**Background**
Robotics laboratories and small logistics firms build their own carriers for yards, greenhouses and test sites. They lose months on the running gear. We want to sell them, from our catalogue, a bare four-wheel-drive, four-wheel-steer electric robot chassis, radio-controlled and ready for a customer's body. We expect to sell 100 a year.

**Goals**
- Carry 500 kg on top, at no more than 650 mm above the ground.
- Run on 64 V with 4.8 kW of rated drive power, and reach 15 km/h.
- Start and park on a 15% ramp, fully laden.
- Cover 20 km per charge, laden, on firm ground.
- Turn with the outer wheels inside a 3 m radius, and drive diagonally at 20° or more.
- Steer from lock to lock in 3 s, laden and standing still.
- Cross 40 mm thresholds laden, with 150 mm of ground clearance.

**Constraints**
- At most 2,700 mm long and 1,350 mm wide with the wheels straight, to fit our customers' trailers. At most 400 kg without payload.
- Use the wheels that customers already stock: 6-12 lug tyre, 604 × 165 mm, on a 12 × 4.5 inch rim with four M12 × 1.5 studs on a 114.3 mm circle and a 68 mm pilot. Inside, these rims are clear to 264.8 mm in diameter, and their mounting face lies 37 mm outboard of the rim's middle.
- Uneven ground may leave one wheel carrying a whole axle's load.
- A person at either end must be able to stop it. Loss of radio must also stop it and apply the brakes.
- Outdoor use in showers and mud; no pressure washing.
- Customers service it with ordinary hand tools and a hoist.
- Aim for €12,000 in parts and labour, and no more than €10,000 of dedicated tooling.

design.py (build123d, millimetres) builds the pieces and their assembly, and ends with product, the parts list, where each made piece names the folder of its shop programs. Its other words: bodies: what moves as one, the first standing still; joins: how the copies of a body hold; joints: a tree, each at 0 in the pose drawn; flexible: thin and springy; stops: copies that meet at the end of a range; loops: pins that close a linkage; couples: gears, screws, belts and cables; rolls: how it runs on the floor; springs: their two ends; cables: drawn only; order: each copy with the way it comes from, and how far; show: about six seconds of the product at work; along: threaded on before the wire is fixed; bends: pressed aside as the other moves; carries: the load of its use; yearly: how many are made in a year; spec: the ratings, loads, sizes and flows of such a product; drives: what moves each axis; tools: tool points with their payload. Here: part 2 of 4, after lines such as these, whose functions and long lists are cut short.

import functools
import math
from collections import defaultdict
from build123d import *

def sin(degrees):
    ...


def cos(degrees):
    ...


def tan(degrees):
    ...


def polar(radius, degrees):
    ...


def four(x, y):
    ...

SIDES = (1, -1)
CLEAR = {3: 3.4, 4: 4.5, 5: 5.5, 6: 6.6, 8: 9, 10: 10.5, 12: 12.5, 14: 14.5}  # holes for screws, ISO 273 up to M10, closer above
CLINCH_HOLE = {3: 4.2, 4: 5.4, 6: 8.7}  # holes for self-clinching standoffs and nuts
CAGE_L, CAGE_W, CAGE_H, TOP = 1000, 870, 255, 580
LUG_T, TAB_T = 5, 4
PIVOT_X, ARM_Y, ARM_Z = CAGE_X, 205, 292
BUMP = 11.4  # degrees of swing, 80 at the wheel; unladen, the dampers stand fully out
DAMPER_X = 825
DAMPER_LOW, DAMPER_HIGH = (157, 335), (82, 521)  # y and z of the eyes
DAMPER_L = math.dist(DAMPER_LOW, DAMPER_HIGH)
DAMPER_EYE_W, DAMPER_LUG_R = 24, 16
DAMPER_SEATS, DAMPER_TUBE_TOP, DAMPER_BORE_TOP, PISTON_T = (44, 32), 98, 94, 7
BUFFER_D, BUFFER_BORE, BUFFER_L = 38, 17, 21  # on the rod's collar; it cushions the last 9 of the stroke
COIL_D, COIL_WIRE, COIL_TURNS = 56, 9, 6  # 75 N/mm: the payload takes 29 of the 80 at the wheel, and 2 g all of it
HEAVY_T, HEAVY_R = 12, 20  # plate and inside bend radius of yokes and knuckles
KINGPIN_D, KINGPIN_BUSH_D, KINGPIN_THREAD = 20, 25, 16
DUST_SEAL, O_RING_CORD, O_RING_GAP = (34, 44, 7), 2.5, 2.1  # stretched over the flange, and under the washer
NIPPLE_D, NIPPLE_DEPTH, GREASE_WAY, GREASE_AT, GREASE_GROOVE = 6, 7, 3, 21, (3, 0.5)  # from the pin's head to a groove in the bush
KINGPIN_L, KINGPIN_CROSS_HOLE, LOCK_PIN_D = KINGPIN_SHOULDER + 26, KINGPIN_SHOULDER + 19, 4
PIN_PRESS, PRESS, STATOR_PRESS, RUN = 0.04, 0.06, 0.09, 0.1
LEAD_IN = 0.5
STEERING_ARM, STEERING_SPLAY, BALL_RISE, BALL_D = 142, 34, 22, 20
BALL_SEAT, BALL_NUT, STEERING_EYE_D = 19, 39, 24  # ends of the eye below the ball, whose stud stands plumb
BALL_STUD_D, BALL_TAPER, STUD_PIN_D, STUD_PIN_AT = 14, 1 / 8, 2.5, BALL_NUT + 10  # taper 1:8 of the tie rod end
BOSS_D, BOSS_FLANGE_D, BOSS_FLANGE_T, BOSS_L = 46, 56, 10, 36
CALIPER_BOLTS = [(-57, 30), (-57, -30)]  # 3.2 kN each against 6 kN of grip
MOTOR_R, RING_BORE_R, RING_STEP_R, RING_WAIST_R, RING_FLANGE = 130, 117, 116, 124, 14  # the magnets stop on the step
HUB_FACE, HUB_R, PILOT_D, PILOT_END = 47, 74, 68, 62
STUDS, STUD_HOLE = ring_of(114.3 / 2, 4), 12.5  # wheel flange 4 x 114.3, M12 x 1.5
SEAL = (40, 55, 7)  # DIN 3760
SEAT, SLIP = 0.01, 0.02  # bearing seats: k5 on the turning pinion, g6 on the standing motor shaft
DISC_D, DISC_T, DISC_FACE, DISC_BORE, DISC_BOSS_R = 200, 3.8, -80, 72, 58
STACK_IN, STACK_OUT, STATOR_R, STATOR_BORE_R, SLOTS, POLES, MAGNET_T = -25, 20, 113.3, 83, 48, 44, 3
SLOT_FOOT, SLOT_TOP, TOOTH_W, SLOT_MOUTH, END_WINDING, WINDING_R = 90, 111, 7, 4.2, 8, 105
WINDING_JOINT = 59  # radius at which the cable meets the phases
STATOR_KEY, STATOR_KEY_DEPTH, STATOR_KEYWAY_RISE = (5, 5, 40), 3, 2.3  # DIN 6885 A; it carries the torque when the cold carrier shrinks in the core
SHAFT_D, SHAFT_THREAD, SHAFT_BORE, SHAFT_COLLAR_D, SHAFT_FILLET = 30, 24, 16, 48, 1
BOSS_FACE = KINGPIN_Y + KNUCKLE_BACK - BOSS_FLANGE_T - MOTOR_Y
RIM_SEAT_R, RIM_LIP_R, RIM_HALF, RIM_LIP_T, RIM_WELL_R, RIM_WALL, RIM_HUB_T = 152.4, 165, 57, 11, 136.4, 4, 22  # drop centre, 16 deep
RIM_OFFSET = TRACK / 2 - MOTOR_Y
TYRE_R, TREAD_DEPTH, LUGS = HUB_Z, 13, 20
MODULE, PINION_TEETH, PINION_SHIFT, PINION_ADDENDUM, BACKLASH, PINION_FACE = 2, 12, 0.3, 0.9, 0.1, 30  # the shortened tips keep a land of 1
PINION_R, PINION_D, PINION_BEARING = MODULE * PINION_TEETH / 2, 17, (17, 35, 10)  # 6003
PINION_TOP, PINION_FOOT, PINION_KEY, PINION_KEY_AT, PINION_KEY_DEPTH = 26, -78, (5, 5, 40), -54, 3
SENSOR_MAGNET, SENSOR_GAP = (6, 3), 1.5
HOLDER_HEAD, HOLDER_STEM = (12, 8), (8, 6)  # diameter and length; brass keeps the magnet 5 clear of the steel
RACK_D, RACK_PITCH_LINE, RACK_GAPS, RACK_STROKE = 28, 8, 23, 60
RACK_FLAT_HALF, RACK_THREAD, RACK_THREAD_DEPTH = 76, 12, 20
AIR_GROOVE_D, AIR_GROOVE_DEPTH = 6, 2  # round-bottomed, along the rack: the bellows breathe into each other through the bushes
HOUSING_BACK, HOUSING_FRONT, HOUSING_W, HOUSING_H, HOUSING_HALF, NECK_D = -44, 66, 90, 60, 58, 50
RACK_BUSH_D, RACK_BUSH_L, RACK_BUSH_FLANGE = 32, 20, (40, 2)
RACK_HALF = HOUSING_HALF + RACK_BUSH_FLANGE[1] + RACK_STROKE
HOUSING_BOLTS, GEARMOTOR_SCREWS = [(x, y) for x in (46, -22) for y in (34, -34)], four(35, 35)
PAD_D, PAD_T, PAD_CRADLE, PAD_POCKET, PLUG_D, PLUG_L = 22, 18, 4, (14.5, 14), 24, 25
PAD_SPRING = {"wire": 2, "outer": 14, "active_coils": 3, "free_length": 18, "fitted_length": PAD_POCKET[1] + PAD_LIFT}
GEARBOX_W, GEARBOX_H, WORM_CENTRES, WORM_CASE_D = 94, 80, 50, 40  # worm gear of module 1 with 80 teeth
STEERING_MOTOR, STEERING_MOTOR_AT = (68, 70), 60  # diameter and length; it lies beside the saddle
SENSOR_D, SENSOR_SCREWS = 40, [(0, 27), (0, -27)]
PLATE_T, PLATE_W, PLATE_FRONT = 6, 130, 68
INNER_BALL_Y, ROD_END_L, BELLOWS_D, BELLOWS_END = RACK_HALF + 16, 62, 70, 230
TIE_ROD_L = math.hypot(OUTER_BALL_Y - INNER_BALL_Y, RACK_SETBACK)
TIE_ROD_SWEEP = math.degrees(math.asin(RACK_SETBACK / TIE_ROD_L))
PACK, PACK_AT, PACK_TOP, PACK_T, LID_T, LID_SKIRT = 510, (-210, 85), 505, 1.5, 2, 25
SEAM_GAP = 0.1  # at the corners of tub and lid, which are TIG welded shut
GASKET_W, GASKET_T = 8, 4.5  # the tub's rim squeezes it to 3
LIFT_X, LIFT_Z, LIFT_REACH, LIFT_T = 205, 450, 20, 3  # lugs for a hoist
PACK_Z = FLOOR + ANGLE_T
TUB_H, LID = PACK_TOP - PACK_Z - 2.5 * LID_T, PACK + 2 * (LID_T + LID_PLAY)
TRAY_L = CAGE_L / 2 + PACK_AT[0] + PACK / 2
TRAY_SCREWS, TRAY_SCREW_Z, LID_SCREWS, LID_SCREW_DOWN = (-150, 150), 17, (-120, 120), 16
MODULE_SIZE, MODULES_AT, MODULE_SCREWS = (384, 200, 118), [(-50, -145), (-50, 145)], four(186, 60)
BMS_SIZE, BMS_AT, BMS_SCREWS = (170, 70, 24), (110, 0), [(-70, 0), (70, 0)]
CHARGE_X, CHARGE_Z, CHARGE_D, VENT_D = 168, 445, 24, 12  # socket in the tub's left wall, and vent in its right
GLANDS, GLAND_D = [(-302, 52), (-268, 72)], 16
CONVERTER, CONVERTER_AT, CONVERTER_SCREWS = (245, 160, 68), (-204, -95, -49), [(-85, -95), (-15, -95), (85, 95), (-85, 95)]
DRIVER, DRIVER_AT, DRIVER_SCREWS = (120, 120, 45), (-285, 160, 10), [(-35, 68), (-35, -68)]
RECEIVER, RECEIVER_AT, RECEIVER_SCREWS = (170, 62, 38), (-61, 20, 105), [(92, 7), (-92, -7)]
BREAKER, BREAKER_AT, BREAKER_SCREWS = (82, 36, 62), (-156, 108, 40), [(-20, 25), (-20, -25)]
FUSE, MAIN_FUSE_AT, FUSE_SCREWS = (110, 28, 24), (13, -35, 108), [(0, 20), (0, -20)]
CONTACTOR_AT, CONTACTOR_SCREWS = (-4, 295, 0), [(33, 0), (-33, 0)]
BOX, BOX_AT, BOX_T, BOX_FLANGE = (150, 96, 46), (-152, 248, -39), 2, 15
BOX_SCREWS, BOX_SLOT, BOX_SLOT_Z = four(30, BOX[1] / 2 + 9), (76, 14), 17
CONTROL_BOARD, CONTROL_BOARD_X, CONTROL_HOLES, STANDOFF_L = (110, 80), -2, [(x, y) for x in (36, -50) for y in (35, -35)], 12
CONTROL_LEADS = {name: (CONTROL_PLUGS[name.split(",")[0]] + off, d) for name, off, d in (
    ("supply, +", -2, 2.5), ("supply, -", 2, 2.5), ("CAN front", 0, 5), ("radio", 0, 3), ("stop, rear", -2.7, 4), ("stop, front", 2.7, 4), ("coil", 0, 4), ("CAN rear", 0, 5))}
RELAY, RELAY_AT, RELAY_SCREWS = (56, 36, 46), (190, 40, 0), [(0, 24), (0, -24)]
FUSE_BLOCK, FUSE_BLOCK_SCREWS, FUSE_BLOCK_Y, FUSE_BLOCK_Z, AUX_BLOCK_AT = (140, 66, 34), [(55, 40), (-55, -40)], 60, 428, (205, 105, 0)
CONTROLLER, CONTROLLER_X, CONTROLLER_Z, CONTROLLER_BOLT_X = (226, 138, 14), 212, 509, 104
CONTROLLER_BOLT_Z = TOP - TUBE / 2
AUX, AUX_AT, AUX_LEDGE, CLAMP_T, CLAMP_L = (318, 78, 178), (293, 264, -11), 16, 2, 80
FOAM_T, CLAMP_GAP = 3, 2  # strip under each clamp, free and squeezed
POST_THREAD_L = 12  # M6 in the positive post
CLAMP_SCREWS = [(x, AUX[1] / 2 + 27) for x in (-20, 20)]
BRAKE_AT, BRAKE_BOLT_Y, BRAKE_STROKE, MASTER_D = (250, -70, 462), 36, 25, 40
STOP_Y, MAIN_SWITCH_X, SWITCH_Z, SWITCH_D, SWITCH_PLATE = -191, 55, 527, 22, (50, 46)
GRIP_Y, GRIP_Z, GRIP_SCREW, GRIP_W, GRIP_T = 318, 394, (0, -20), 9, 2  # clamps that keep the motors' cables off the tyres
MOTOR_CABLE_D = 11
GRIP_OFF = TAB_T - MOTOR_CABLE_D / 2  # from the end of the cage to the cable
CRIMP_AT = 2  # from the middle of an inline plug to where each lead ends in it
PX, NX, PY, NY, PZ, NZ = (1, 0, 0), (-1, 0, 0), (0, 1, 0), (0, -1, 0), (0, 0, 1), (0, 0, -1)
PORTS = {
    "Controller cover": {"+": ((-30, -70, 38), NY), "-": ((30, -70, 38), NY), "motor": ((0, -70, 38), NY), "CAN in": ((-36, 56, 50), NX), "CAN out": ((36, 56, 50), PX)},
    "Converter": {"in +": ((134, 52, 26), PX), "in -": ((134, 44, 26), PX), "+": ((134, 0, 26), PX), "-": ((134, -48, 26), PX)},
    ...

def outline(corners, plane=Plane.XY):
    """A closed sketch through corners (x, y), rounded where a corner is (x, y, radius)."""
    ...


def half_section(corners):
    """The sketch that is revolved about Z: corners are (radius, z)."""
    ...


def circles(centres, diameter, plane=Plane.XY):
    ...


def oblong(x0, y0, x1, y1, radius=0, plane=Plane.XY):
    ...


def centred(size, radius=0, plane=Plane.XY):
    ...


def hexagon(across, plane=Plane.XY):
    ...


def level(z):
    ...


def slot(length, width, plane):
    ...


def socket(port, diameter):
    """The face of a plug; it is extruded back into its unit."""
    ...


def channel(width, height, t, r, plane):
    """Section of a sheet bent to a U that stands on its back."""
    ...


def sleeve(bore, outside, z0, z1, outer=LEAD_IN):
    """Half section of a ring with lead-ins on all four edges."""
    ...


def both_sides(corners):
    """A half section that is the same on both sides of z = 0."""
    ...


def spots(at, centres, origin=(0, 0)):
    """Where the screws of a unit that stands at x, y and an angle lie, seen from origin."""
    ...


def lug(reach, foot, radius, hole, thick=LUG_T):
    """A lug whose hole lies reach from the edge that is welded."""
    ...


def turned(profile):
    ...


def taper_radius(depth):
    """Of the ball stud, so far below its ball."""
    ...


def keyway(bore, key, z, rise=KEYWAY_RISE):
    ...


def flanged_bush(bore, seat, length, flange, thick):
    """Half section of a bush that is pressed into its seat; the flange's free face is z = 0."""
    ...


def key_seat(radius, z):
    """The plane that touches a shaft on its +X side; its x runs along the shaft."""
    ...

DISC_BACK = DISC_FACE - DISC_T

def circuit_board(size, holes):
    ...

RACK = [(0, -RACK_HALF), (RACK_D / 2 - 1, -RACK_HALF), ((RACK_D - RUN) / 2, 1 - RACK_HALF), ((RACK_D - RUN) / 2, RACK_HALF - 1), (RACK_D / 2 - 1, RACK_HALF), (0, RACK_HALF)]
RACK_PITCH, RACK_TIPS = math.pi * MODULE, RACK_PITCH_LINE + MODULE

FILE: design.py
AIR_GROOVE_FLOOR = RACK_D / 2 - AIR_GROOVE_DEPTH


def make_rack():
    """Along Z, with its teeth toward +X; its ground round back runs on the pad and in the bushes."""
    root, half_gap = RACK_PITCH_LINE - 1.25 * MODULE, (RACK_PITCH / 2 + BACKLASH) / 2
    gap = lambda x: half_gap + (x - RACK_PITCH_LINE) * tan(20)
    with BuildPart() as rack:
        revolve(half_section(RACK), Axis.Z)
        extrude(oblong(RACK_TIPS, -RACK_FLAT_HALF, RACK_D, RACK_FLAT_HALF, plane=Plane.XZ), RACK_D, both=True, mode=Mode.SUBTRACT)
        with BuildSketch(Plane.XZ):
            with GridLocations(0, RACK_PITCH, 1, RACK_GAPS):
                Polygon((root, -gap(root)), (RACK_TIPS + 1, -gap(RACK_TIPS + 1)), (RACK_TIPS + 1, gap(RACK_TIPS + 1)), (root, gap(root)), align=None)
        extrude(amount=RACK_D, both=True, mode=Mode.SUBTRACT)
        extrude(circles([(AIR_GROOVE_FLOOR + AIR_GROOVE_D / 2, 0)], AIR_GROOVE_D), RACK_HALF, both=True, mode=Mode.SUBTRACT)
        for side in SIDES:
            extrude(circles([(0, 0)], RACK_THREAD, level(side * RACK_HALF)), -side * RACK_THREAD_DEPTH, mode=Mode.SUBTRACT)
    return rack.part


PINION_TIP_R, PINION_ROOT_R = PINION_R + MODULE * (PINION_ADDENDUM + PINION_SHIFT), PINION_R - MODULE * (1.25 - PINION_SHIFT)
JOURNAL_R, JOURNAL_END = (PINION_D + SEAT) / 2, PINION_FACE / 2 + PINION_BEARING[2]
PINION = [(0, PINION_FOOT), (PINION_D / 2 - 0.5, PINION_FOOT), (PINION_D / 2 - 0.02, PINION_FOOT + 0.5), (PINION_D / 2 - 0.02, -JOURNAL_END - 2), (JOURNAL_R, -JOURNAL_END - 1),
          (JOURNAL_R, -PINION_FACE / 2), (PINION_TIP_R - 1.2, -PINION_FACE / 2), (PINION_TIP_R, 1.2 - PINION_FACE / 2), (PINION_TIP_R, PINION_FACE / 2 - 1.2),
          (PINION_TIP_R - 1.2, PINION_FACE / 2), (JOURNAL_R, PINION_FACE / 2), (JOURNAL_R, PINION_TOP - 0.5), (JOURNAL_R - 0.5, PINION_TOP), (0, PINION_TOP)]


def tooth_gaps():
    """The involute gaps of the pinion, with a tooth on the X axis."""
    base, involute = PINION_R * cos(20), lambda angle: math.tan(angle) - angle
    half_tooth = (MODULE * (math.pi / 2 + 2 * PINION_SHIFT * tan(20)) - BACKLASH) / (2 * PINION_R) + involute(math.radians(20))
    flank = lambda r: 180 / PINION_TEETH - math.degrees(half_tooth - involute(math.acos(min(base / r, 1))))
    radii = [base + (PINION_TIP_R + 0.1 - base) * k / 5 for k in range(6)]
    with BuildSketch() as gap:
        with BuildLine():
            for side in SIDES:
                Spline(*[polar(r, side * flank(r)) for r in radii])
                Line(polar(PINION_ROOT_R, side * flank(base)), polar(base, side * flank(base)))
                Line(polar(radii[-1], side * flank(radii[-1])), (PINION_TIP_R + 2, 0))
            ThreePointArc(polar(PINION_ROOT_R, flank(base)), (PINION_ROOT_R, 0), polar(PINION_ROOT_R, -flank(base)))
        make_face()
    with BuildSketch() as gaps:
        with PolarLocations(0, PINION_TEETH, 180 / PINION_TEETH):
            add(gap.sketch)
    return gaps.sketch


def make_pinion():
    with BuildPart() as pinion:
        revolve(half_section(PINION), Axis.Z)
        extrude(tooth_gaps(), PINION_FACE / 2, both=True, mode=Mode.SUBTRACT)
        extrude(slot(PINION_KEY[2], PINION_KEY[0], key_seat(PINION_D / 2 - PINION_KEY_DEPTH, PINION_KEY_AT)), PINION_KEY[1], mode=Mode.SUBTRACT)
        extrude(circles([(0, 0)], HOLDER_STEM[0], level(PINION_TOP)), -HOLDER_STEM[1] - 1, mode=Mode.SUBTRACT)
    return pinion.part


RACK_BUSH = flanged_bush(RACK_D, RACK_BUSH_D, RACK_BUSH_L, *RACK_BUSH_FLANGE)
PRESSURE_PAD = [(0, -PAD_CRADLE), *sleeve(0, PAD_D, -PAD_CRADLE, PAD_T)[1:5], (PAD_POCKET[0] / 2, PAD_T), (PAD_POCKET[0] / 2, PAD_T - PAD_POCKET[1]), (0, PAD_T - PAD_POCKET[1])]
MAGNET_HOLDER = [(0, -HOLDER_STEM[1]), *sleeve(0, HOLDER_STEM[0] - RUN, -HOLDER_STEM[1], 0)[1:3], ((HOLDER_STEM[0] - RUN) / 2, 0), (HOLDER_HEAD[0] / 2, 0),
                 *sleeve(0, HOLDER_HEAD[0], 0, HOLDER_HEAD[1])[3:5], (0, HOLDER_HEAD[1])]
MAGNET_TOP = PINION_TOP + HOLDER_HEAD[1]


def make_magnet_holder():
    with BuildPart() as holder:
        revolve(half_section(MAGNET_HOLDER), Axis.Z)
        extrude(circles([(0, 0)], SENSOR_MAGNET[0] + RUN, level(HOLDER_HEAD[1])), -SENSOR_MAGNET[1], mode=Mode.SUBTRACT)
    return holder.part


def make_rack_bush():
    return turned(RACK_BUSH)


def make_pressure_pad():
    """Cradles the back of the rack, which runs along X and touches the origin."""
    with BuildPart() as pad:
        revolve(half_section(PRESSURE_PAD), Axis.Z)
        extrude(circles([(0, -RACK_D / 2)], RACK_D, Plane.YZ), PAD_D, both=True, mode=Mode.SUBTRACT)
    return pad.part


def make_pad_spring():
    with BuildPart() as spring:
        extrude(circles([(0, 0)], PAD_SPRING["outer"]), PAD_SPRING["fitted_length"])
        Hole(PAD_SPRING["outer"] / 2 - PAD_SPRING["wire"])
    return spring.part


# ======== Battery case and control box ========

TRAY_MIDDLE = TRAY_L / 2 - CAGE_L / 2 - PACK_AT[0]
TUB_LID_NUTS = [(x, PACK_TOP - LID_SCREW_DOWN - PACK_Z) for x in LID_SCREWS]
TUB_TRAY_NUTS = [(TRAY_MIDDLE + x, TRAY_SCREW_Z) for x in TRAY_SCREWS]
TUB_BLOCK_NUTS = [(FUSE_BLOCK_Y + x - PACK_AT[1], FUSE_BLOCK_Z + y - PACK_Z) for x, y in FUSE_BLOCK_SCREWS]
TUB_MODULE_HOLES = [spot for at in MODULES_AT for spot in spots((*at, 0), MODULE_SCREWS)]
TUB_BMS_HOLES = spots((*BMS_AT, 0), BMS_SCREWS)
LID_UNITS = [(CONVERTER_AT, CONVERTER_SCREWS), (DRIVER_AT, DRIVER_SCREWS), (RECEIVER_AT, RECEIVER_SCREWS), (BREAKER_AT, BREAKER_SCREWS),
             (MAIN_FUSE_AT, FUSE_SCREWS), (CONTACTOR_AT, CONTACTOR_SCREWS), (BOX_AT, BOX_SCREWS)]
LID_NUTS = [spot for at, screws in LID_UNITS for spot in spots(at, screws, PACK_AT)]


def closed_walls(size, t, z):
    """Plan of four walls that reach past their bends and meet corner to corner, for a weld that also fills the bends' relief."""
    with BuildSketch(level(z)) as sketch:
        with PolarLocations((size - t) / 2, 4):
            Rectangle(t, size - 2 * (t + SEAM_GAP))
    return sketch.sketch


def make_lifting_lug():
    return lug(LIFT_REACH, 44, 14, 14, LIFT_T)


def make_battery_tub():
    wall = PACK / 2 - 2.5 * PACK_T
    with BuildPart() as tub:
        for plane in (Plane.XZ, Plane.YZ):
            extrude(channel(PACK, TUB_H, PACK_T, PACK_T, plane), wall, both=True)
        extrude(closed_walls(PACK, PACK_T, TUB_H), 2.5 * PACK_T - TUB_H)
        extrude(circles(TUB_LID_NUTS, CLINCH_HOLE[4], Plane.XZ), PACK, both=True, mode=Mode.SUBTRACT)
        extrude(circles(TUB_TRAY_NUTS, CLINCH_HOLE[6], Plane.XZ), PACK, both=True, mode=Mode.SUBTRACT)
        extrude(circles(TUB_BLOCK_NUTS, CLINCH_HOLE[4], Plane.YZ), PACK, mode=Mode.SUBTRACT)
        for side, d in zip(SIDES, (CHARGE_D, VENT_D)):
            extrude(circles([(CHARGE_X, CHARGE_Z - PACK_Z)], d + 0.4, Plane.XZ), -side * PACK, mode=Mode.SUBTRACT)
        extrude(circles(TUB_MODULE_HOLES, CLEAR[6]), PACK_T, mode=Mode.SUBTRACT)
        extrude(circles(TUB_BMS_HOLES, CLEAR[4]), PACK_T, mode=Mode.SUBTRACT)
    return tub.part


def make_battery_lid():
    """Its top face is z = 0."""
    with BuildPart() as lid:
        for across, along in ((PX, PY), (NY, PX)):
            extrude(channel(LID, LID_SKIRT, LID_T, LID_T, Plane((0, 0, 0), x_dir=across, z_dir=along)), LID / 2 - 2.5 * LID_T, both=True)
        extrude(closed_walls(LID, LID_T, -LID_SKIRT), LID_SKIRT - 2.5 * LID_T)
        extrude(circles([(x, -LID_SCREW_DOWN) for x in LID_SCREWS], CLEAR[4], Plane.XZ), LID, both=True, mode=Mode.SUBTRACT)
        extrude(circles(LID_NUTS, CLINCH_HOLE[4]), -LID_T, mode=Mode.SUBTRACT)
        extrude(circles(spots((0, 0, 0), GLANDS, PACK_AT), GLAND_D + 0.4), -LID_T, mode=Mode.SUBTRACT)
    return lid.part


def make_battery_clamp():
    """Holds a ledge of the auxiliary battery down; the origin is the middle of the battery's base."""
    t, toe, heel, end, z = CLAMP_T, AUX[1] / 2 + 0.1, AUX[1] / 2 + 13, CLAMP_SCREWS[0][1] + 9, AUX_LEDGE + CLAMP_GAP
    with BuildPart() as clamp:
        extrude(outline([(toe, z), (heel, z, t), (heel, 0, 2 * t), (end, 0), (end, t), (heel + t, t, t), (heel + t, z + t, 2 * t), (toe, z + t)], Plane.YZ),
                CLAMP_L / 2, both=True)
        with BuildSketch():
            with Locations(*CLAMP_SCREWS):
                SlotOverall(CLEAR[4] + 2, CLEAR[4], rotation=90)
        extrude(amount=t, mode=Mode.SUBTRACT)
    return clamp.part


BOX_STANDOFFS = [(CONTROL_BOARD_X + x, y) for x, y in CONTROL_HOLES]


def box_plan():
    x, y, edge = BOX[0] / 2, BOX[1] / 2 + 2 * BOX_T, BOX[1] / 2 + BOX_FLANGE
    return outline(both_sides([(x, y), (x - 25, edge), (25 - x, edge), (-x, y)]))


def make_box_base():
    """Its end walls follow the inside of the cover, and a bead of silicone seals the joint; the bead is not drawn"""
    t, gap, (length, width, height) = BOX_T, 0.3, BOX
    with BuildPart() as base:
        extrude(box_plan() & centred((length - 5 * t, 2 * width)), t, dir=PZ)
        extrude(channel(length, height - t - gap, t, t, Plane.XZ), width / 2 - t - gap, both=True)
        fillet(base.edges().filter_by(Axis.X).group_by(Axis.Z)[-1], t)
        extrude(slot(*BOX_SLOT, Plane((length / 2, 0, BOX_SLOT_Z), x_dir=PY, z_dir=PX)), -t, mode=Mode.SUBTRACT)
        extrude(circles(BOX_SCREWS, CLEAR[4]), t, mode=Mode.SUBTRACT)
        extrude(circles(BOX_STANDOFFS, CLINCH_HOLE[3]), t, mode=Mode.SUBTRACT)
    return base.part


def make_box_cover():
    t, (length, width, height) = BOX_T, BOX
    a, b, edge = width / 2, width / 2 - t, width / 2 + BOX_FLANGE
    half = [(edge, t), (edge, 2 * t), (a, 2 * t, t), (a, height, 2 * t)], [(b, height - t, t), (b, t, 2 * t)]
    other = lambda corners: [(-corner[0], *corner[1:]) for corner in corners[::-1]]
    with BuildPart() as cover:
        extrude(outline(half[0] + other(half[0]) + other(half[1]) + half[1], Plane.YZ), length / 2, both=True)
        extrude(box_plan(), height, mode=Mode.INTERSECT)
        extrude(circles(BOX_SCREWS, CLEAR[4]), 2 * t, mode=Mode.SUBTRACT)
    return cover.part


def make_control_board():
    return circuit_board(CONTROL_BOARD, CONTROL_HOLES)


# ======== Standard parts ========

HEX_HEAD = {8: (13, 5.3), 10: (16, 6.4), 12: (18, 7.5), 14: (21, 12.8)}  # across flats, height
CAP_HEAD = {3: (5.5, 3, 2.5), 4: (7, 4, 3), 5: (8.5, 5, 4), 6: (10, 6, 5)}  # diameter, height, key
BUTTON_HEAD = {4: (7.6, 2.2, 2.5), 6: (10.5, 3.3, 4), 8: (14, 4.4, 5)}
LOCK_NUT = {6: (10, 5.2, 7), 10: (16, 8.4, 11.4), 12: (18, 10.8, 14.4), 24: (36, 21.5, 28.7)}  # across flats, hexagon, overall
THIN_NUT = {12: (18, 6), 16: (24, 8), 24: (36, 12)}
CASTLE_NUT = {10: (16, 8, 12, 2.8), 16: (24, 13, 19, 4.5)}  # across flats, hexagon, overall, slot
M14_FLANGE, M14_NUT = (29.9, 2.1), (21, 14)


def shank(d, length):
    return [(d / 2, 0), (d / 2, 0.6 - length), (d / 2 - 0.6, -length), (0, -length)]


def hex_bolt(d, length):
    with BuildPart() as bolt:
        extrude(hexagon(HEX_HEAD[d][0]), HEX_HEAD[d][1])
        revolve(half_section([(0, 0), *shank(d, length)]), Axis.Z)
    return bolt.part


def cap_screw(d, length):
    head, high, key = CAP_HEAD[d]
    with BuildPart() as screw:
        revolve(half_section([(0, high), (head / 2 - 0.4, high), (head / 2, high - 0.4), (head / 2, 0), *shank(d, length)]), Axis.Z)
        extrude(hexagon(key, level(high)), -0.55 * high, mode=Mode.SUBTRACT)
    return screw.part


def button_screw(d, length):
    head, high, key = BUTTON_HEAD[d]
    with BuildPart() as screw:
        revolve(half_section([(0, high), (0.25 * head, high), (0.43 * head, 0.5 * high), (head / 2, 0.15 * high), (head / 2, 0), *shank(d, length)]), Axis.Z)
        extrude(hexagon(key, level(high)), -0.6 * high, mode=Mode.SUBTRACT)
    return screw.part


def nut(d, across, high, overall=0):
    with BuildPart() as piece:
        extrude(hexagon(across), high)
        if overall:
            extrude(circles([(0, 0)], 0.9 * across), overall)
        Hole(d / 2)
    return piece.part


def plain_ring(bore, outside, z0, z1):
    return turned([(bore / 2, z0), (outside / 2, z0), (outside / 2, z1), (bore / 2, z1)])


def clinch_nut(d, outside, high):
    return turned([(d / 2, -0.9), (CLINCH_HOLE[d] / 2, -0.9), (CLINCH_HOLE[d] / 2, 0), (outside / 2, 0), (outside / 2, high), (d / 2, high)])


def bearing_ring(size, outer):
    bore, outside, width = size
    play = 0.05 if outer else 0
    part, half = (bore + 0.32 * (outside - bore)) / 2 + play, width / 10 - play
    balls = oblong(part - width / 20, width / 2 - half, part + 1, width / 2 + half, plane=Plane.XZ)
    with BuildPart() as ring:
        revolve(half_section(sleeve(2 * part, outside, 0, width) if outer else sleeve(bore, 2 * part, 0, width)), Axis.Z)
        revolve(balls, Axis.Z, mode=Mode.ADD if outer else Mode.SUBTRACT)
    return ring.part


def parallel_key(size):
    with BuildPart() as key:
        extrude(slot(size[2], size[0], Plane.XY), size[1])
    return key.part


def castle_nut(d):
    across, high, overall, gap = CASTLE_NUT[d]
    with BuildPart() as castle:
        add(nut(d, across, high, overall))
        with BuildSketch(level(high)):
            with PolarLocations(across / 2, 6):
                Rectangle(across - d + 2, gap)
        extrude(amount=overall - high, mode=Mode.SUBTRACT)
    return castle.part


def flanged(fastener):
    with BuildPart() as piece:
        add(fastener)
        add(plain_ring(16, M14_FLANGE[0], 0, M14_FLANGE[1]))
    return piece.part


def make_grease_nipple():
    with BuildPart() as nipple:
        revolve(half_section([(0, 0), *shank(NIPPLE_D, 5.5)]), Axis.Z)
        extrude(hexagon(9), 12)
        revolve(outline([(0, 0), (0, 2.5), (9, 2.2), (11, 3.25), (14, 2), (14, 0)], level(8)), Axis((0, 0, 8), PX))
    return nipple.part


def make_o_ring():
    with BuildPart() as ring:
        Torus((KINGPIN_D + O_RING_CORD) / 2, O_RING_CORD / 2)
    return ring.part


def make_vent():
    with BuildPart() as vent:
        revolve(half_section([(0, 6), (7.5, 6, 1.5), (7.5, 0), *shank(VENT_D, 10)]), Axis.Z)
        extrude(hexagon(17), 3)
    return vent.part


def make_lid_gasket():
    """In the coordinates of the lid; drawn free."""
    size = LID - 2 * LID_T
    with BuildPart() as gasket:
        extrude(centred((size, size), plane=level(-LID_T)), -GASKET_T)
        fillet(gasket.edges().group_by(Axis.Z)[-1], LID_T)
        extrude(centred((size - 2 * GASKET_W, size - 2 * GASKET_W)), -LID_SKIRT, mode=Mode.SUBTRACT)
    return gasket.part


def make_lock_pin():
    return plain_ring(LOCK_PIN_D - 1.6, LOCK_PIN_D, -12, 12)


def make_plug():
    with BuildPart() as plug:
        revolve(half_section([(0, 0), *shank(PLUG_D, PLUG_L)]), Axis.Z)
        extrude(hexagon(12), -10, mode=Mode.SUBTRACT)
    return plug.part


def make_gland():
    with BuildPart() as gland:
        revolve(half_section([(0, -8), (8, -8), (8, 0), (7.6, 0), (7.6, 5.5), (10.6, 5.5), (10.6, 19), (7.6, 25), (0, 25)]), Axis.Z)
        extrude(hexagon(19), 3.5)
        Hole(5)
    return gland.part


def make_cable_clamp():
    """In the coordinates of its tab."""
    with BuildPart() as clamp:
        extrude(circles([(0, GRIP_OFF)], MOTOR_CABLE_D + 2 * GRIP_T, Plane.YZ), GRIP_W / 2, both=True)
        extrude(oblong(-GRIP_W / 2, GRIP_SCREW[1] - 5, GRIP_W / 2, -1, plane=level(TAB_T)), GRIP_T)
        extrude(circles([(0, GRIP_OFF)], MOTOR_CABLE_D, Plane.YZ), GRIP_W, both=True, mode=Mode.SUBTRACT)
        extrude(circles([GRIP_SCREW], CLEAR[4], level(TAB_T)), GRIP_T, mode=Mode.SUBTRACT)
    return clamp.part


def make_grommet():
    with BuildPart() as grommet:
        extrude(slot(*BOX_SLOT, Plane.XY), -BOX_T)
        extrude(slot(BOX_SLOT[0] + 3, BOX_SLOT[1] + 3, Plane.XY), 1)
        extrude(slot(BOX_SLOT[0] + 1, BOX_SLOT[1] + 1, level(-BOX_T)), -1)
        for y, d in CONTROL_LEADS.values():
            with Locations((y, 0)):
                Hole(d / 2)
    return grommet.part


# ======== Bought units: wheel, motor and brake ========


def make_tyre():
    crown, toe = TYRE_R - TREAD_DEPTH, RIM_HALF - 14
    bead, heel = (RIM_LIP_R + 1, RIM_HALF), (276, 50)
    inside = [(RIM_SEAT_R, toe), (170, toe + 3), (194, 68), (224, 73), (251, 63), (270, 43), (crown - 10, 16)]
    # a lug seen from above: a broad foot across the crown, and a bar that trails back to the shoulder
    with BuildSketch(Plane.YZ) as lug_plan:
        with BuildLine():
            Polyline((15, 25), (15, -5), (3, -18), (-15, -9), (-14, 21))
            ThreePointArc((-14, 21), (-42, 48), (-63, 90))
            Line((-63, 90), (-37, 90))
            ThreePointArc((-37, 90), (-16, 53), (15, 25))
        make_face()
    with BuildPart() as lug:
        with BuildSketch(Plane.XZ.rotated((0, 0, -20))):
            with BuildLine():
                tread = CenterArc((0, 0), TYRE_R, -4, 12)
                Polyline(tread @ 1, (290, 66), (274, 80), (246, 80), (244, 72), (269, 50), (crown - 6, 22), (crown - 6, -21), tread @ 0)
            make_face()
        revolve(axis=Axis.Z, revolution_arc=30)
        extrude(lug_plan.sketch, TYRE_R + 1, mode=Mode.INTERSECT)
    with BuildPart() as tyre:
        with BuildSketch(Plane.XZ):
            with BuildLine():
                ThreePointArc(heel, (crown, 0), (heel[0], -heel[1]))
                for side in SIDES:
                    ThreePointArc(*[(r, side * s) for r, s in (bead, (220, 82), heel)])
                Polyline(*both_sides([bead, (RIM_SEAT_R, RIM_HALF), *inside]))
            make_face()
            with Locations(*both_sides([(181, 69), (236, 78)])):  # ribs of the sidewalls
                Circle(3)
        revolve(axis=Axis.Z)
        opposite = mirror(lug.part, Plane.XY, mode=Mode.PRIVATE)
        add([shape.rotate(Axis.Z, 360 / LUGS * (k + shift)) for k in range(LUGS) for shape, shift in ((lug.part, 0), (opposite, 0.5))])
    return tyre.part


def window(points):
    """A U-shaped window between two spokes, from its apex on the X axis out to the barrel."""
    with BuildSketch() as sketch:
        with BuildLine():
            edge = Spline(*[(x, -y) for x, y in points[:0:-1]], *points)
            Polyline(edge @ 1, (RIM_LIP_R, points[-1][1]), (RIM_LIP_R, -points[-1][1]), edge @ 0)
        make_face()
        Circle(RIM_SEAT_R - RIM_WALL - 0.5, mode=Mode.INTERSECT)
    return sketch.sketch

def make_rim():
    seat, lip, inner = RIM_SEAT_R, RIM_HALF + RIM_LIP_T, RIM_SEAT_R - RIM_WALL
    face, hub = HUB_FACE - RIM_OFFSET, HUB_FACE - RIM_OFFSET + RIM_HUB_T
    barrel = [(RIM_WELL_R, 26), (seat, 36), (seat, RIM_HALF), (RIM_LIP_R, RIM_HALF), (RIM_LIP_R, lip, 4), (seat + 1, lip, 3), (inner, RIM_HALF), (inner, 38), (RIM_WELL_R - RIM_WALL, 28)]
    with BuildPart() as centre:
        revolve(half_section([(PILOT_D / 2 + 0.1, face), (HUB_R, face), (HUB_R + 10, face + 6), (inner + 1, face + 5), (inner + 1, hub - 4), (124, hub + 4), (HUB_R + 6, hub), (PILOT_D / 2 + 0.1, hub)]), Axis.Z)
        with BuildSketch():
            with PolarLocations(0, 4):
                add(window([(80, 0), (86, 11), (104, 19), (126, 25), (150, 35)]))
            with PolarLocations(0, 4, 45):
                add(window([(55, 0), (60, 17), (79, 33), (108, 45), (144, 52)]))
        extrude(amount=lip, mode=Mode.SUBTRACT)
        with Locations(*STUDS):
            Hole(6.5)
    with BuildPart() as rim:
        revolve(half_section(both_sides(barrel)), Axis.Z)
        add(centre.part)
        extrude(circles([(0, 0)], 8, Plane((inner, 0, 38), z_dir=(-cos(40), 0, sin(40)))), 30)  # valve
    return rim.part


def make_wheel_stud():
    return turned([(0, -4), (9.5, -4), (9.5, 0), (STUD_HOLE / 2, 0), (STUD_HOLE / 2, 14), (6, 15), (6, 54), (5, 55), (0, 55)])


def make_wheel_nut():
    with BuildPart() as wheel_nut:
        revolve(half_section([(6, 0), (12, 0), (12, 6), (9.2, 9), (9.2, 33, 7), (0, 33), (0, 25), (6, 25)]), Axis.Z)
        extrude(hexagon(19, level(8)), 16)
        extrude(circles([(0, 0)], 12), 25, mode=Mode.SUBTRACT)
    return wheel_nut.part


def slot_bars(z):
    """The slots widen outward, between parallel teeth."""
    foot, top = (radius * tan(180 / SLOTS) - TOOTH_W / 2 / cos(180 / SLOTS) for radius in (SLOT_FOOT, SLOT_TOP))
    with BuildSketch(level(z)) as sketch:
        with PolarLocations(0, SLOTS):
            Polygon((SLOT_FOOT, -foot), (SLOT_TOP, -top), (SLOT_TOP, top), (SLOT_FOOT, foot), align=None)
    return sketch.sketch


def make_stator_core():
    with BuildPart() as core:
        revolve(half_section([(STATOR_BORE_R, STACK_IN), (STATOR_R, STACK_IN), (STATOR_R, STACK_OUT), (STATOR_BORE_R + LEAD_IN, STACK_OUT), (STATOR_BORE_R, STACK_OUT - LEAD_IN)]), Axis.Z)
        extrude(slot_bars(STACK_IN), STACK_OUT - STACK_IN, mode=Mode.SUBTRACT)
        with BuildSketch(level(STACK_IN)):
            with PolarLocations((SLOT_TOP + STATOR_R) / 2, SLOTS):
                Rectangle(STATOR_R - SLOT_TOP + 2, SLOT_MOUTH)
        extrude(amount=STACK_OUT - STACK_IN, mode=Mode.SUBTRACT)
        extrude(keyway(2 * STATOR_BORE_R, STATOR_KEY, STACK_IN, STATOR_KEYWAY_RISE), STACK_OUT - STACK_IN, mode=Mode.SUBTRACT)
    return core.part


def make_stator_winding():
    with BuildPart() as winding:
        extrude(slot_bars(STACK_IN), STACK_OUT - STACK_IN)
        for face, end in ((STACK_IN, STACK_IN - END_WINDING), (STACK_OUT, STACK_OUT + END_WINDING)):
            revolve(half_section([(SLOT_FOOT - 1, face), (WINDING_R, face), (WINDING_R, end, 4), (SLOT_FOOT - 1, end, 4)]), Axis.Z)
        # the sleeved joint of the three phases with the cable
        near, far = -WINDING_JOINT, -SLOT_FOOT - 3
        extrude(outline([(far, -32), (near, -32), (near, -5), (near - 12, -5), (near - 12, -26.5), (far, -26.5)], Plane.XZ), 12, both=True)
    return winding.part


def make_magnet_ring():
    with BuildPart() as magnets:
        revolve(half_section([(RING_BORE_R - MAGNET_T, STACK_IN), (RING_BORE_R - 0.05, STACK_IN), (RING_BORE_R - 0.05, STACK_OUT), (RING_BORE_R - MAGNET_T, STACK_OUT)]), Axis.Z)
        with BuildSketch(level(STACK_IN)):
            with PolarLocations(RING_BORE_R - MAGNET_T, POLES):
                Rectangle(2 * MAGNET_T - 1.2, 1.5)
        extrude(amount=STACK_OUT - STACK_IN, mode=Mode.SUBTRACT)
    return magnets.part


def make_hall_sensor():
    with BuildPart() as sensor:
        extrude(oblong(0, -2.05, 1.6, 2.05), 3)
    return sensor.part


def make_shaft_seal():
    bore, outside, width = SEAL
    return turned([(bore / 2, 0), (outside / 2, 0), (outside / 2, width), (outside / 2 - 2, width), (outside / 2 - 2, 2), (bore / 2 + 2, 2), (bore / 2 + 2, width - 1), (bore / 2, width - 1)])


def make_cable_bung():
    """Seals the motor's cable in the shaft, and grips it; drawn 1 larger than the bore."""
    return turned([(5.5, -2), (10, -2), (10, 0), (SHAFT_BORE / 2 + 0.5, 0), (SHAFT_BORE / 2 + 0.5, 9), (SHAFT_BORE / 2 - 0.5, 11), (5.5, 11)])


CALIPER_FACE, PAD_THICK, PAD_PLAY = BOSS_FACE + BOSS_FLANGE_T + HEAVY_T, 6.8, 0.2
BRACKET_EDGE, CALIPER_THREAD_L = CALIPER_BOLTS[0][0] - 9.5, 13.5


def make_caliper():
    inner, outer = DISC_BACK - PAD_PLAY - PAD_THICK, DISC_FACE + PAD_PLAY + PAD_THICK
    with BuildPart() as caliper:
        extrude(outline([(-123, -24, 10), (-96, -42, 14), (BRACKET_EDGE, -39), (BRACKET_EDGE, 39), (-96, 42, 14), (-123, 24, 10)], level(CALIPER_FACE)), inner - CALIPER_FACE)
        extrude(circles([(-88, 0)], 42, level(CALIPER_FACE)), -24)
        extrude(oblong(-123, -24, -103, 24, 6, level(inner)), outer - inner)
        extrude(outline([(-123, -24, 6), (-72, -30, 8), (-72, 30, 8), (-123, 24, 6)], level(outer)), 12)
        extrude(socket(PORTS["Caliper"]["hose"], 13), -10)
        extrude(circles([(-80, 31), (-80, -31)], 14, level(CALIPER_FACE)), -20)  # boots of the slide pins
        for side in SIDES:  # bleed screws: one stands uppermost on either side of the vehicle
            extrude(hexagon(8, Plane((-98, side * 16, CALIPER_FACE - 13), z_dir=(-1, side, 0))), 12)
    return caliper.part


def make_caliper_bracket():
    with BuildPart() as bracket:
        extrude(outline(both_sides([(BRACKET_EDGE + 19, 39.5, 9), (BRACKET_EDGE, 39.5)]), level(CALIPER_FACE)), 9)
        extrude(circles(CALIPER_BOLTS, 18, level(CALIPER_FACE)), CALIPER_THREAD_L)
        with Locations(*CALIPER_BOLTS):
            Hole(10 / 2, -CALIPER_FACE)
    return bracket.part


def make_brake_pad():
    with BuildPart() as pad:
        extrude(oblong(-99, -24, -74, 24, 8), PAD_THICK)
    return pad.part


# ======== Bought units: suspension and steering ========


def damper_length(swing):
    """Between the eyes, with the axle swung up by so many degrees."""
    x, z = DAMPER_X - PIVOT_X, DAMPER_LOW[1] - ARM_Z
    low = (PIVOT_X + x * cos(swing) - z * sin(swing), DAMPER_LOW[0], ARM_Z + x * sin(swing) + z * cos(swing))
    return math.dist(low, (DAMPER_X, *DAMPER_HIGH))


DAMPER_STROKE = DAMPER_L - damper_length(BUMP)


def make_damper_body():
    seat = DAMPER_SEATS[0]
    with BuildPart() as body:
        revolve(half_section([(0, 13), (5.5, 13), (5.5, 19), (17, 24), (17, seat - 8), (33, seat - 5), (33, seat), (17, seat), (17, DAMPER_TUBE_TOP), (6.05, DAMPER_TUBE_TOP),
                              (6.05, DAMPER_BORE_TOP), (14, DAMPER_BORE_TOP), (14, 26), (0, 26)]), Axis.Z)
        extrude(circles([(0, 0)], 32, Plane.YZ), 6, both=True)
        Sphere(11.05, rotation=(0, 90, 0), mode=Mode.SUBTRACT)
    return body.part


def make_damper_rod():
    seat, piston, stop = DAMPER_L - DAMPER_SEATS[1], DAMPER_BORE_TOP, DAMPER_TUBE_TOP + DAMPER_STROKE
    with BuildPart() as rod:
        revolve(half_section([(0, piston - PISTON_T), (13.95, piston - PISTON_T), (13.95, piston), (6, piston), (6, stop), (BUFFER_BORE / 2, stop), (BUFFER_BORE / 2, seat), (33, seat), (33, seat + 4),
                              (12, seat + 9), (5.5, DAMPER_L - 17), (5.5, DAMPER_L - 13), (0, DAMPER_L - 13)]), Axis.Z)
        extrude(circles([(0, DAMPER_L)], 32, Plane.YZ), 6, both=True)
        with Locations((0, 0, DAMPER_L)):
            Sphere(11.05, rotation=(0, 90, 0), mode=Mode.SUBTRACT)
    return rod.part


def make_damper_spring():
    length = DAMPER_L - sum(DAMPER_SEATS)
    with BuildPart() as spring:
        with BuildLine():
            coil = Helix((length - COIL_WIRE) / COIL_TURNS, length - COIL_WIRE, COIL_D / 2, center=(0, 0, COIL_WIRE / 2))
        sweep(circles([(0, 0)], COIL_WIRE, Plane(coil @ 0, z_dir=coil % 0)), coil, is_frenet=True)
    return spring.part


def make_damper_ball():
    face = DAMPER_EYE_W / 2
    with BuildPart() as ball:
        Sphere(11)
        revolve(half_section(both_sides([(0, face), (8, face), (9, face - 1), (9, face - 2), (7, face - 2.5)])), Axis.Z)
        Hole(10.1 / 2)
    return ball.part


def make_inner_joint():
    """Screws into the rack; the ball's centre is the origin."""
    back = RACK_HALF - INNER_BALL_Y
    with BuildPart() as joint:
        revolve(half_section([(0, back - 15), (5.4, back - 15), (6, back - 14.4), (6, back), (17, back), (17, back + 4), (15, back + 6), (15, 4), (12, 8), (9.5, 8), (0, 0)]), Axis.Z)
        Sphere(BALL_D / 2 + 0.03, mode=Mode.SUBTRACT)
    return joint.part


def make_tie_rod():
    with BuildPart() as rod:
        Sphere(BALL_D / 2)
        revolve(half_section([(0, 0), (5, 0), (5, 16), (6, 20), (6, TIE_ROD_L - 31), (5, TIE_ROD_L - 30), (0, TIE_ROD_L - 30)]), Axis.Z)
    return rod.part


def make_rod_end():
    """The ball's centre is the origin; the shank points to -Y, and the stud to -Z."""
    with BuildPart() as end:
        revolve(half_section([(0, 0), (10, -8), (14, -8), (17, -4), (17, 12, 4), (0, 15)]), Axis.Z)
        extrude(circles([(0, 0)], 16, Plane.XZ.offset(12)), ROD_END_L - 12)
        extrude(hexagon(18, Plane.XZ.offset(ROD_END_L)), -16)
        extrude(circles([(0, 0)], 12, Plane.XZ.offset(ROD_END_L)), 22 - ROD_END_L, mode=Mode.SUBTRACT)
        Sphere(BALL_D / 2 + 0.03, mode=Mode.SUBTRACT)
    return end.part


def make_ball_stud():
    end, tip = BALL_NUT - 2, BALL_NUT + 15
    boot = [(5, -12), (12, -14), (13, -BALL_SEAT)]  # of rubber: it gives as the taper is drawn home
    with BuildPart() as stud:
        Sphere(BALL_D / 2)
        revolve(half_section([(0, 0), (5, 0), *boot, (BALL_STUD_D / 2, -BALL_SEAT), (taper_radius(end), -end), (5, -end), (5, -tip), (0, -tip)]), Axis.Z)
        extrude(circles([(0, -STUD_PIN_AT)], STUD_PIN_D, Plane.YZ), BALL_D, both=True, mode=Mode.SUBTRACT)
    return stud.part


BELLOWS_START, BELLOWS_WALL, FOLDS, BAND_W, BAND_T = HOUSING_W / 2 + 1, 1.5, 12, 7, 0.8
CUFF_AT = BELLOWS_END - INNER_BALL_Y  # along the tie rod


def make_bellows():
    """z is the distance from the rack's middle."""
    first, pitch, crest, root = HOUSING_HALF + 6, 12, BELLOWS_D / 2, BELLOWS_D / 2 - 7
    folds = [corner for k in range(FOLDS) for corner in ((root, first + k * pitch), (crest - 3 * max(k - FOLDS + 3, 0), first + (k + 0.5) * pitch))]
    inside = [(NECK_D / 2 - 0.02, BELLOWS_START), (NECK_D / 2 - 0.02, HOUSING_HALF - 1), *[(r - BELLOWS_WALL - 0.5, z) for r, z in folds], (21, first + FOLDS * pitch), (18, BELLOWS_END - 15), (0, BELLOWS_END - 15)]
    outside = [(NECK_D / 2 + 2, BELLOWS_START), (NECK_D / 2 + 2, HOUSING_HALF - 2), *folds, (23, first + FOLDS * pitch + 1), (19.5, BELLOWS_END - 13), (0, BELLOWS_END - 13)]
    cuff = Plane(Pos(0, 0, INNER_BALL_Y) * Rot(0, TIE_ROD_SWEEP, 0) * Pos(0, 0, CUFF_AT))
    with BuildPart() as bellows:
        revolve(half_section(inside + outside[::-1]), Axis.Z)
        extrude(circles([(0, 0)], 16, cuff), -16)
        extrude(circles([(0, 0)], 17.6, cuff), -2)
        extrude(circles([(0, 0)], 12, cuff), -20, mode=Mode.SUBTRACT)
    return bellows.part


WORM_WHEEL = (83, 16)  # diameter and width; it is drawn without teeth


def make_gearmotor():
    """Worm gearmotor; its mounting face is z = 0, and its hollow shaft is the Z axis."""
    (x, _, z), _ = PORTS["Gearmotor"]["motor"]
    with BuildPart() as gearmotor:
        extrude(centred((GEARBOX_W, GEARBOX_W), 8), -GEARBOX_H)
        extrude(circles([(x, z)], WORM_CASE_D, Plane.XZ.offset(-GEARBOX_W / 2)), GEARBOX_W / 2 + STEERING_MOTOR_AT)
        extrude(circles([(x, z)], STEERING_MOTOR[0], Plane.XZ.offset(STEERING_MOTOR_AT)), STEERING_MOTOR[1])
        extrude(socket(PORTS["Gearmotor"]["motor"], 16), -8)
        extrude(circles([(0, 0)], PINION_BEARING[1] - 0.05), HOUSING_H / 2 - JOURNAL_END)
        Hole(14)
        extrude(circles([(0, 0)], WORM_WHEEL[0] + 1, level(z)), WORM_WHEEL[1] / 2 + RUN, both=True, mode=Mode.SUBTRACT)
        with Locations(*GEARMOTOR_SCREWS):
            Hole(CLEAR[6] / 2)
    return gearmotor.part


def make_gearmotor_shaft():
    with BuildPart() as shaft:
        extrude(circles([(0, 0)], 27.9), -GEARBOX_H)
        extrude(circles([(0, 0)], WORM_WHEEL[0], level(PORTS["Gearmotor"]["motor"][0][2])), WORM_WHEEL[1] / 2, both=True)
        Hole(PINION_D / 2)
        extrude(oblong(0, -PINION_KEY[0] / 2, PINION_D / 2 + 2.3, PINION_KEY[0] / 2), -GEARBOX_H, mode=Mode.SUBTRACT)
    return shaft.part


def make_angle_sensor():
    """Stands on the rack plate; its spigot centres it over the pinion's magnet, and shuts the bearing in."""
    spigot, reach = (PINION_BEARING[1] - RUN) / 2, JOURNAL_END + 0.2 - HOUSING_H / 2 - PLATE_T
    roof = MAGNET_TOP + SENSOR_GAP - HOUSING_H / 2 - PLATE_T
    with BuildPart() as sensor:
        revolve(half_section([(0, roof), (14, roof), (14, reach), (spigot - LEAD_IN, reach), (spigot, reach + LEAD_IN), (spigot, 0), (SENSOR_D / 2, 0), (SENSOR_D / 2, 8, 2), (0, 8)]), Axis.Z)
        extrude(centred((12, 2 * SENSOR_SCREWS[0][1] + 12), 5), 3)
        extrude(circles(SENSOR_SCREWS, CLEAR[4]), 3, mode=Mode.SUBTRACT)
    return sensor.part


# ======== Bought units: electrics and brake unit ========


def footed_case(size, screws, radius=4, ear=14):
    """A case that stands on z = 0, with an ear 3 thick for each screw."""
    with BuildPart() as case:
        extrude(centred(size, radius), size[2])
        chamfer(case.edges().group_by(Axis.Z)[-1], min(2, radius / 2))
        for x, y in screws:
            extrude(oblong(min(x, 0) - ear / 2 if abs(x) > size[0] / 2 else x - ear / 2, min(y, 0) - ear / 2 if abs(y) > size[1] / 2 else y - ear / 2,
                           max(x, 0) + ear / 2 if abs(x) > size[0] / 2 else x + ear / 2, max(y, 0) + ear / 2 if abs(y) > size[1] / 2 else y + ear / 2, 3), 3)
        extrude(circles(screws, CLEAR[4]), 3, mode=Mode.SUBTRACT)
    return case.part


def screw_heads(centres, diameter, plane):
    """The heads of a bought unit's own screws, standing on plane."""
    with BuildPart() as heads:
        extrude(circles(centres, diameter, plane), 2.5)
        with BuildSketch(plane.offset(1)):
            with Locations(*centres):
                RegularPolygon(diameter / 4, 6)
        extrude(amount=2, mode=Mode.SUBTRACT)
    return heads.part


def seam(size, radius, plane):
    """The joint between two shells of a case, 1 wide; it is cut from the case."""
    with BuildPart() as groove:
        extrude(centred((size[0] + 2, size[1] + 2), 0, plane), 1)
        extrude(centred((size[0] - 1.5, size[1] - 1.5), radius, plane), 1, mode=Mode.SUBTRACT)
    return groove.part


def with_plugs(shape, unit, diameter, length):
    with BuildPart() as piece:
        add(shape)
        for port in PORTS[unit].values():
            extrude(socket(port, diameter), -length)
    return piece.part


def make_converter():
    length, width, height = CONVERTER
    flange, end_plate = width / 2 + 25, 4
    with BuildPart() as converter:
        extrude(oblong(-width / 2, 0, width / 2, height, 5, Plane.YZ), length / 2, both=True)
        with BuildSketch(level(height)):
            with GridLocations(0, 7, 1, 21):
                Rectangle(length, 3.5)
        extrude(amount=-6, mode=Mode.SUBTRACT)
        for end in SIDES:
            face = Plane((end * length / 2, 0, height / 2), x_dir=PY, z_dir=(end, 0, 0))
            add(seam((width, height), 5, face.offset(-end_plate)), mode=Mode.SUBTRACT)
            add(screw_heads(four(width / 2 - 8, height / 2 - 12) + four(24, height / 2 - 12), 7, face))
        extrude(centred((length - 10, 2 * flange), 3), 3)
        extrude(circles(CONVERTER_SCREWS + [(85, -95), (15, 95)], CLEAR[4]), 3, mode=Mode.SUBTRACT)
        with BuildSketch():  # open slots in the flanges
            with Locations(*four(62, flange)):
                SlotOverall(24, 7, rotation=90)
        extrude(amount=3, mode=Mode.SUBTRACT)
    return with_plugs(converter.part, "Converter", 22, 14)


def make_steering_driver():
    return with_plugs(footed_case(DRIVER, DRIVER_SCREWS, 8), "Steering driver", 20, 22)


def make_receiver():
    with BuildPart() as receiver:
        add(footed_case(RECEIVER, RECEIVER_SCREWS, 12, 12))
        add(seam(RECEIVER, 12, level(RECEIVER[2] / 2)), mode=Mode.SUBTRACT)
        with BuildSketch(level(RECEIVER[2])):  # ridged end
            with Locations((-RECEIVER[0] / 2, 0)):
                with GridLocations(0, 11, 1, 4):
                    Rectangle(16, 5)
        extrude(amount=-8, mode=Mode.SUBTRACT)
        for y in (-4, 18):  # aerials
            extrude(circles([(0, 0)], 9, Plane((RECEIVER[0] / 2 - 8, y, 26), z_dir=(cos(20), 0, sin(20)))), 125)
    return with_plugs(receiver.part, "Receiver", 10, 12)


def make_breaker():
    length, width, height = BREAKER
    with BuildPart() as breaker:
        add(footed_case((length, width, height - 14), BREAKER_SCREWS, 2, 12))
        extrude(centred((45, width)), height)
        extrude(oblong(2, -14, 14, 14, 2, level(height)), 10)  # lever
    return with_plugs(breaker.part, "Breaker", 13, 4)


def make_fuse_holder():
    with BuildPart() as holder:
        add(footed_case(FUSE, FUSE_SCREWS, 4, 12))
        add(seam(FUSE, 4, level(8)), mode=Mode.SUBTRACT)  # its cover
    return with_plugs(holder.part, "Fuse holder", 14, 9)


def make_contactor():
    return with_plugs(footed_case((52, 52, 52), CONTACTOR_SCREWS, 25, 12), "Contactor", 12, 16)


def make_steering_relay():
    return with_plugs(footed_case(RELAY, RELAY_SCREWS, 4, 12), "Steering relay", 11, 6)


def make_terminal_fuse():
    """Stands on the auxiliary battery's positive post."""
    with BuildPart() as fuse:
        extrude(oblong(-30, -26, 12, 12, 4), 24)
        Hole(CLEAR[6] / 2)
        extrude(circles([(0, 0)], 14, level(3)), 21, mode=Mode.SUBTRACT)
    return with_plugs(fuse.part, "Terminal fuse", 12, 6)


def make_fuse_block():
    return with_plugs(footed_case(FUSE_BLOCK, FUSE_BLOCK_SCREWS), "Fuse block", 12, 7)


def make_controller_base():
    length, height, t = CONTROLLER
    # the sunk screws that hold its cover, and the four small ones of its transistor bar
    screws = [(x, -61) for x in (-104, -72, 0, 72, 104)] + [(x, y) for x in (-106, 106) for y in (-24, 34)]
    with BuildPart() as base:
        extrude(centred(CONTROLLER, 3), t)
        with Locations(*[(side * CONTROLLER_BOLT_X, CONTROLLER_BOLT_Z - CONTROLLER_Z) for side in SIDES]):
            Hole(CLEAR[6] / 2)
        extrude(circles(screws, 8), 5, mode=Mode.SUBTRACT)
        add(screw_heads(screws, 6.5, Plane((0, 0, 5), x_dir=NX, z_dir=NZ)))
        extrude(circles([(x, -35) for x in (-73, -44, 44, 73)], 4), 1.5, mode=Mode.SUBTRACT)
    return base.part


def make_controller_cover():
    t = CONTROLLER[2]
    with BuildPart() as cover:
        extrude(oblong(-111, -64, 111, 47, 8, level(t)), 45)
        chamfer(cover.edges().group_by(Axis.Z)[-1], 3)
        extrude(oblong(-32, 42, 32, 66, 4, level(t + 24)), 24)
        for name, port in PORTS["Controller cover"].items():
            extrude(socket(port, 10 if "CAN" in name else 18), -8)
        extrude(oblong(-108, -61, 108, 44, 5, level(t)), 41, mode=Mode.SUBTRACT)
    return cover.part


def make_controller_board():
    """Three-phase bridge: eighteen transistors on the base plate, and the board with its capacitors above them."""
    t = CONTROLLER[2]
    with BuildPart() as board:
        with BuildSketch(level(t)):
            with Locations((0, -7)):
                with GridLocations(18, 70, 9, 2):
                    Rectangle(10, 15)
        extrude(amount=5)
        extrude(oblong(-104, -58, 104, 41, 4, level(t + 5)), 2)
        extrude(circles([(x, -7) for x in range(-66, 67, 22)], 18, level(t + 7)), 30)
    return board.part


def make_auxiliary_battery():
    with BuildPart() as battery:
        extrude(centred(AUX, 5), AUX[2] - 22)
        extrude(centred((CLAMP_L + 40, AUX[1] + 20), 3), AUX_LEDGE + 6)  # hold-down ledge, notched for the clamps
        for side in SIDES:
            extrude(oblong(-CLAMP_L / 2 - 0.2, side * AUX[1] / 2, CLAMP_L / 2 + 0.2, side * AUX[1], plane=level(AUX_LEDGE)), 6, mode=Mode.SUBTRACT, dir=PZ)
    return battery.part


def make_clamp_strip():
    with BuildPart() as strip:
        extrude(oblong(2 - CLAMP_L / 2, AUX[1] / 2 + 0.5, CLAMP_L / 2 - 2, AUX[1] / 2 + 9.5, plane=level(AUX_LEDGE)), FOAM_T)
    return strip.part


def make_auxiliary_lid():
    with BuildPart() as lid:
        extrude(centred(AUX, 5, level(AUX[2] - 22)), 22)
        chamfer(lid.edges().group_by(Axis.Z)[-1], 3)
        extrude(oblong(-85, -24, 85, -8, 4, level(AUX[2])), 5)  # folded handle
        for post in PORTS["Auxiliary battery lid"].values():
            extrude(socket(post, 14), -10)
        extrude(socket(PORTS["Auxiliary battery lid"]["+"], 6), -POST_THREAD_L, mode=Mode.SUBTRACT)
    return lid.part


def make_cell_module():
    length, width, height = MODULE_SIZE
    with BuildPart() as module:
        extrude(centred(MODULE_SIZE), height)
        with BuildSketch(level(height)):  # ten cells between two end plates
            with GridLocations(36, 0, 11, 1):
                Rectangle(1.5, width)
        extrude(amount=-6, mode=Mode.SUBTRACT)
        extrude(circles(MODULE_SCREWS, 6), 14, mode=Mode.SUBTRACT)
    return with_plugs(module.part, "Cell module", 14, 7)


def make_battery_manager():
    with BuildPart() as manager:
        extrude(centred(BMS_SIZE, 3), BMS_SIZE[2])
        extrude(circles(BMS_SCREWS, 4), 10, mode=Mode.SUBTRACT)
    return with_plugs(manager.part, "Battery manager", 12, 8)


def make_loom_plug():
    """Both halves, latched; a lead enters each end, along Z."""
    with BuildPart() as plug:
        extrude(centred((24, 17), 2), 20)
        extrude(centred((20, 14), 2), -18)
        extrude(oblong(-4, 6, 4, 11, 1, level(-10)), 18)  # latch
        for side in SIDES:
            extrude(circles([(0, 0)], 11, level(side * CRIMP_AT)), side * 20, mode=Mode.SUBTRACT)
    return plug.part


def make_signal_plug():
    return turned(both_sides([(0, CRIMP_AT), (3.6, CRIMP_AT), (3.6, 16), (4.5, 16), (5.5, 10), (5.5, 4), (6.5, 3)]))


def make_stop_button():
    return turned([(0, -14), (SWITCH_D / 2, -14), (SWITCH_D / 2, 0), (15, 0), (15, 8), (10, 8), (10, 16), (20, 16), (20, 28, 8), (0, 28)])


def make_stop_contact():
    with BuildPart() as contact:
        extrude(centred((30, 30), 4, level(-TAB_T)), -38)
        extrude(circles([(0, 0)], SWITCH_D, level(-TAB_T)), -14, mode=Mode.SUBTRACT)
    return with_plugs(contact.part, "Stop contact", 10, 5)


def make_main_switch_knob():
    with BuildPart() as knob:
        revolve(half_section([(0, -14), (SWITCH_D / 2, -14), (SWITCH_D / 2, 0), (17, 0), (17, 6, 2), (0, 6)]), Axis.Z)
        extrude(centred((8, 32), 3), 17)
    return knob.part


def make_main_switch():
    with BuildPart() as switch:
        extrude(centred((40, 38), 6, level(-TAB_T)), -32)
        extrude(circles([(0, 0)], SWITCH_D, level(-TAB_T)), -14, mode=Mode.SUBTRACT)
    return with_plugs(switch.part, "Main switch", 12, 7)


def make_charge_socket():
    """With its cap on."""
    return turned([(0, -26), (10, -26), (10, -18), (CHARGE_D / 2, -18), (CHARGE_D / 2, 0), (17, 0), (17, 3), (15, 3), (15, 14, 2), (0, 14)])


# The brake unit's origin is on the master cylinder's axis, in its mounting face.
BRAKE_MOTOR_AT, BRAKE_GEAR_AT, MASTER_L, MASTER_BORE, BRAKE_PISTON_L = (100, 35), (28, 35), 115, 20, 70
BRAKE_FEEDS, FILLER_AT = [(-90, 0), (-40, 0)], (-105, 84)


def make_brake_body():
    with BuildPart() as body:
        extrude(oblong(-50, -38, 50, 62, 12, Plane.YZ), 56)
        extrude(circles([BRAKE_MOTOR_AT], 88, Plane.XZ.offset(22)), -30)
        extrude(oblong(40, 10, 90, 60, 0, Plane.XZ.offset(22)), -30)
        extrude(circles([BRAKE_GEAR_AT], 54, Plane.XZ.offset(40)), 50)
        extrude(circles([(0, 0)], MASTER_D, Plane.YZ), -MASTER_L)
        extrude(circles(BRAKE_FEEDS, 20), 28)
        for y in (-30, 0, 30):  # ribs and screw bosses of the gear case
            extrude(oblong(2, y - 2, 54, y + 2, 0, level(58)), 7)
        bosses = [(12, 15), (44, 15), (12, -15)]
        extrude(circles(bosses, 14, level(58)), 7)
        add(screw_heads(bosses, 10, level(65)))
        for port in PORTS["Brake body"].values():
            extrude(socket(port, 14), -10)
        extrude(circles([(0, 0)], MASTER_BORE, Plane.YZ), -BRAKE_PISTON_L - BRAKE_STROKE, mode=Mode.SUBTRACT)
        extrude(circles(BRAKE_FEEDS, 5), 28, mode=Mode.SUBTRACT)
        extrude(circles([(side * BRAKE_BOLT_Y, 0) for side in SIDES], 8, Plane.YZ), 16, mode=Mode.SUBTRACT)
    return body.part


def make_brake_piston():
    with BuildPart() as piston:
        extrude(circles([(0, 0)], MASTER_BORE - 0.06, Plane.YZ), -BRAKE_PISTON_L)
    return piston.part


def make_brake_motor():
    with BuildPart() as motor:
        extrude(circles([BRAKE_MOTOR_AT], 84, Plane.XZ.offset(22)), 68)
        for at, length in ((22, 10), (34, 56)):  # end shield and can
            extrude(circles([BRAKE_MOTOR_AT], 86, Plane.XZ.offset(at)), length)
    return motor.part
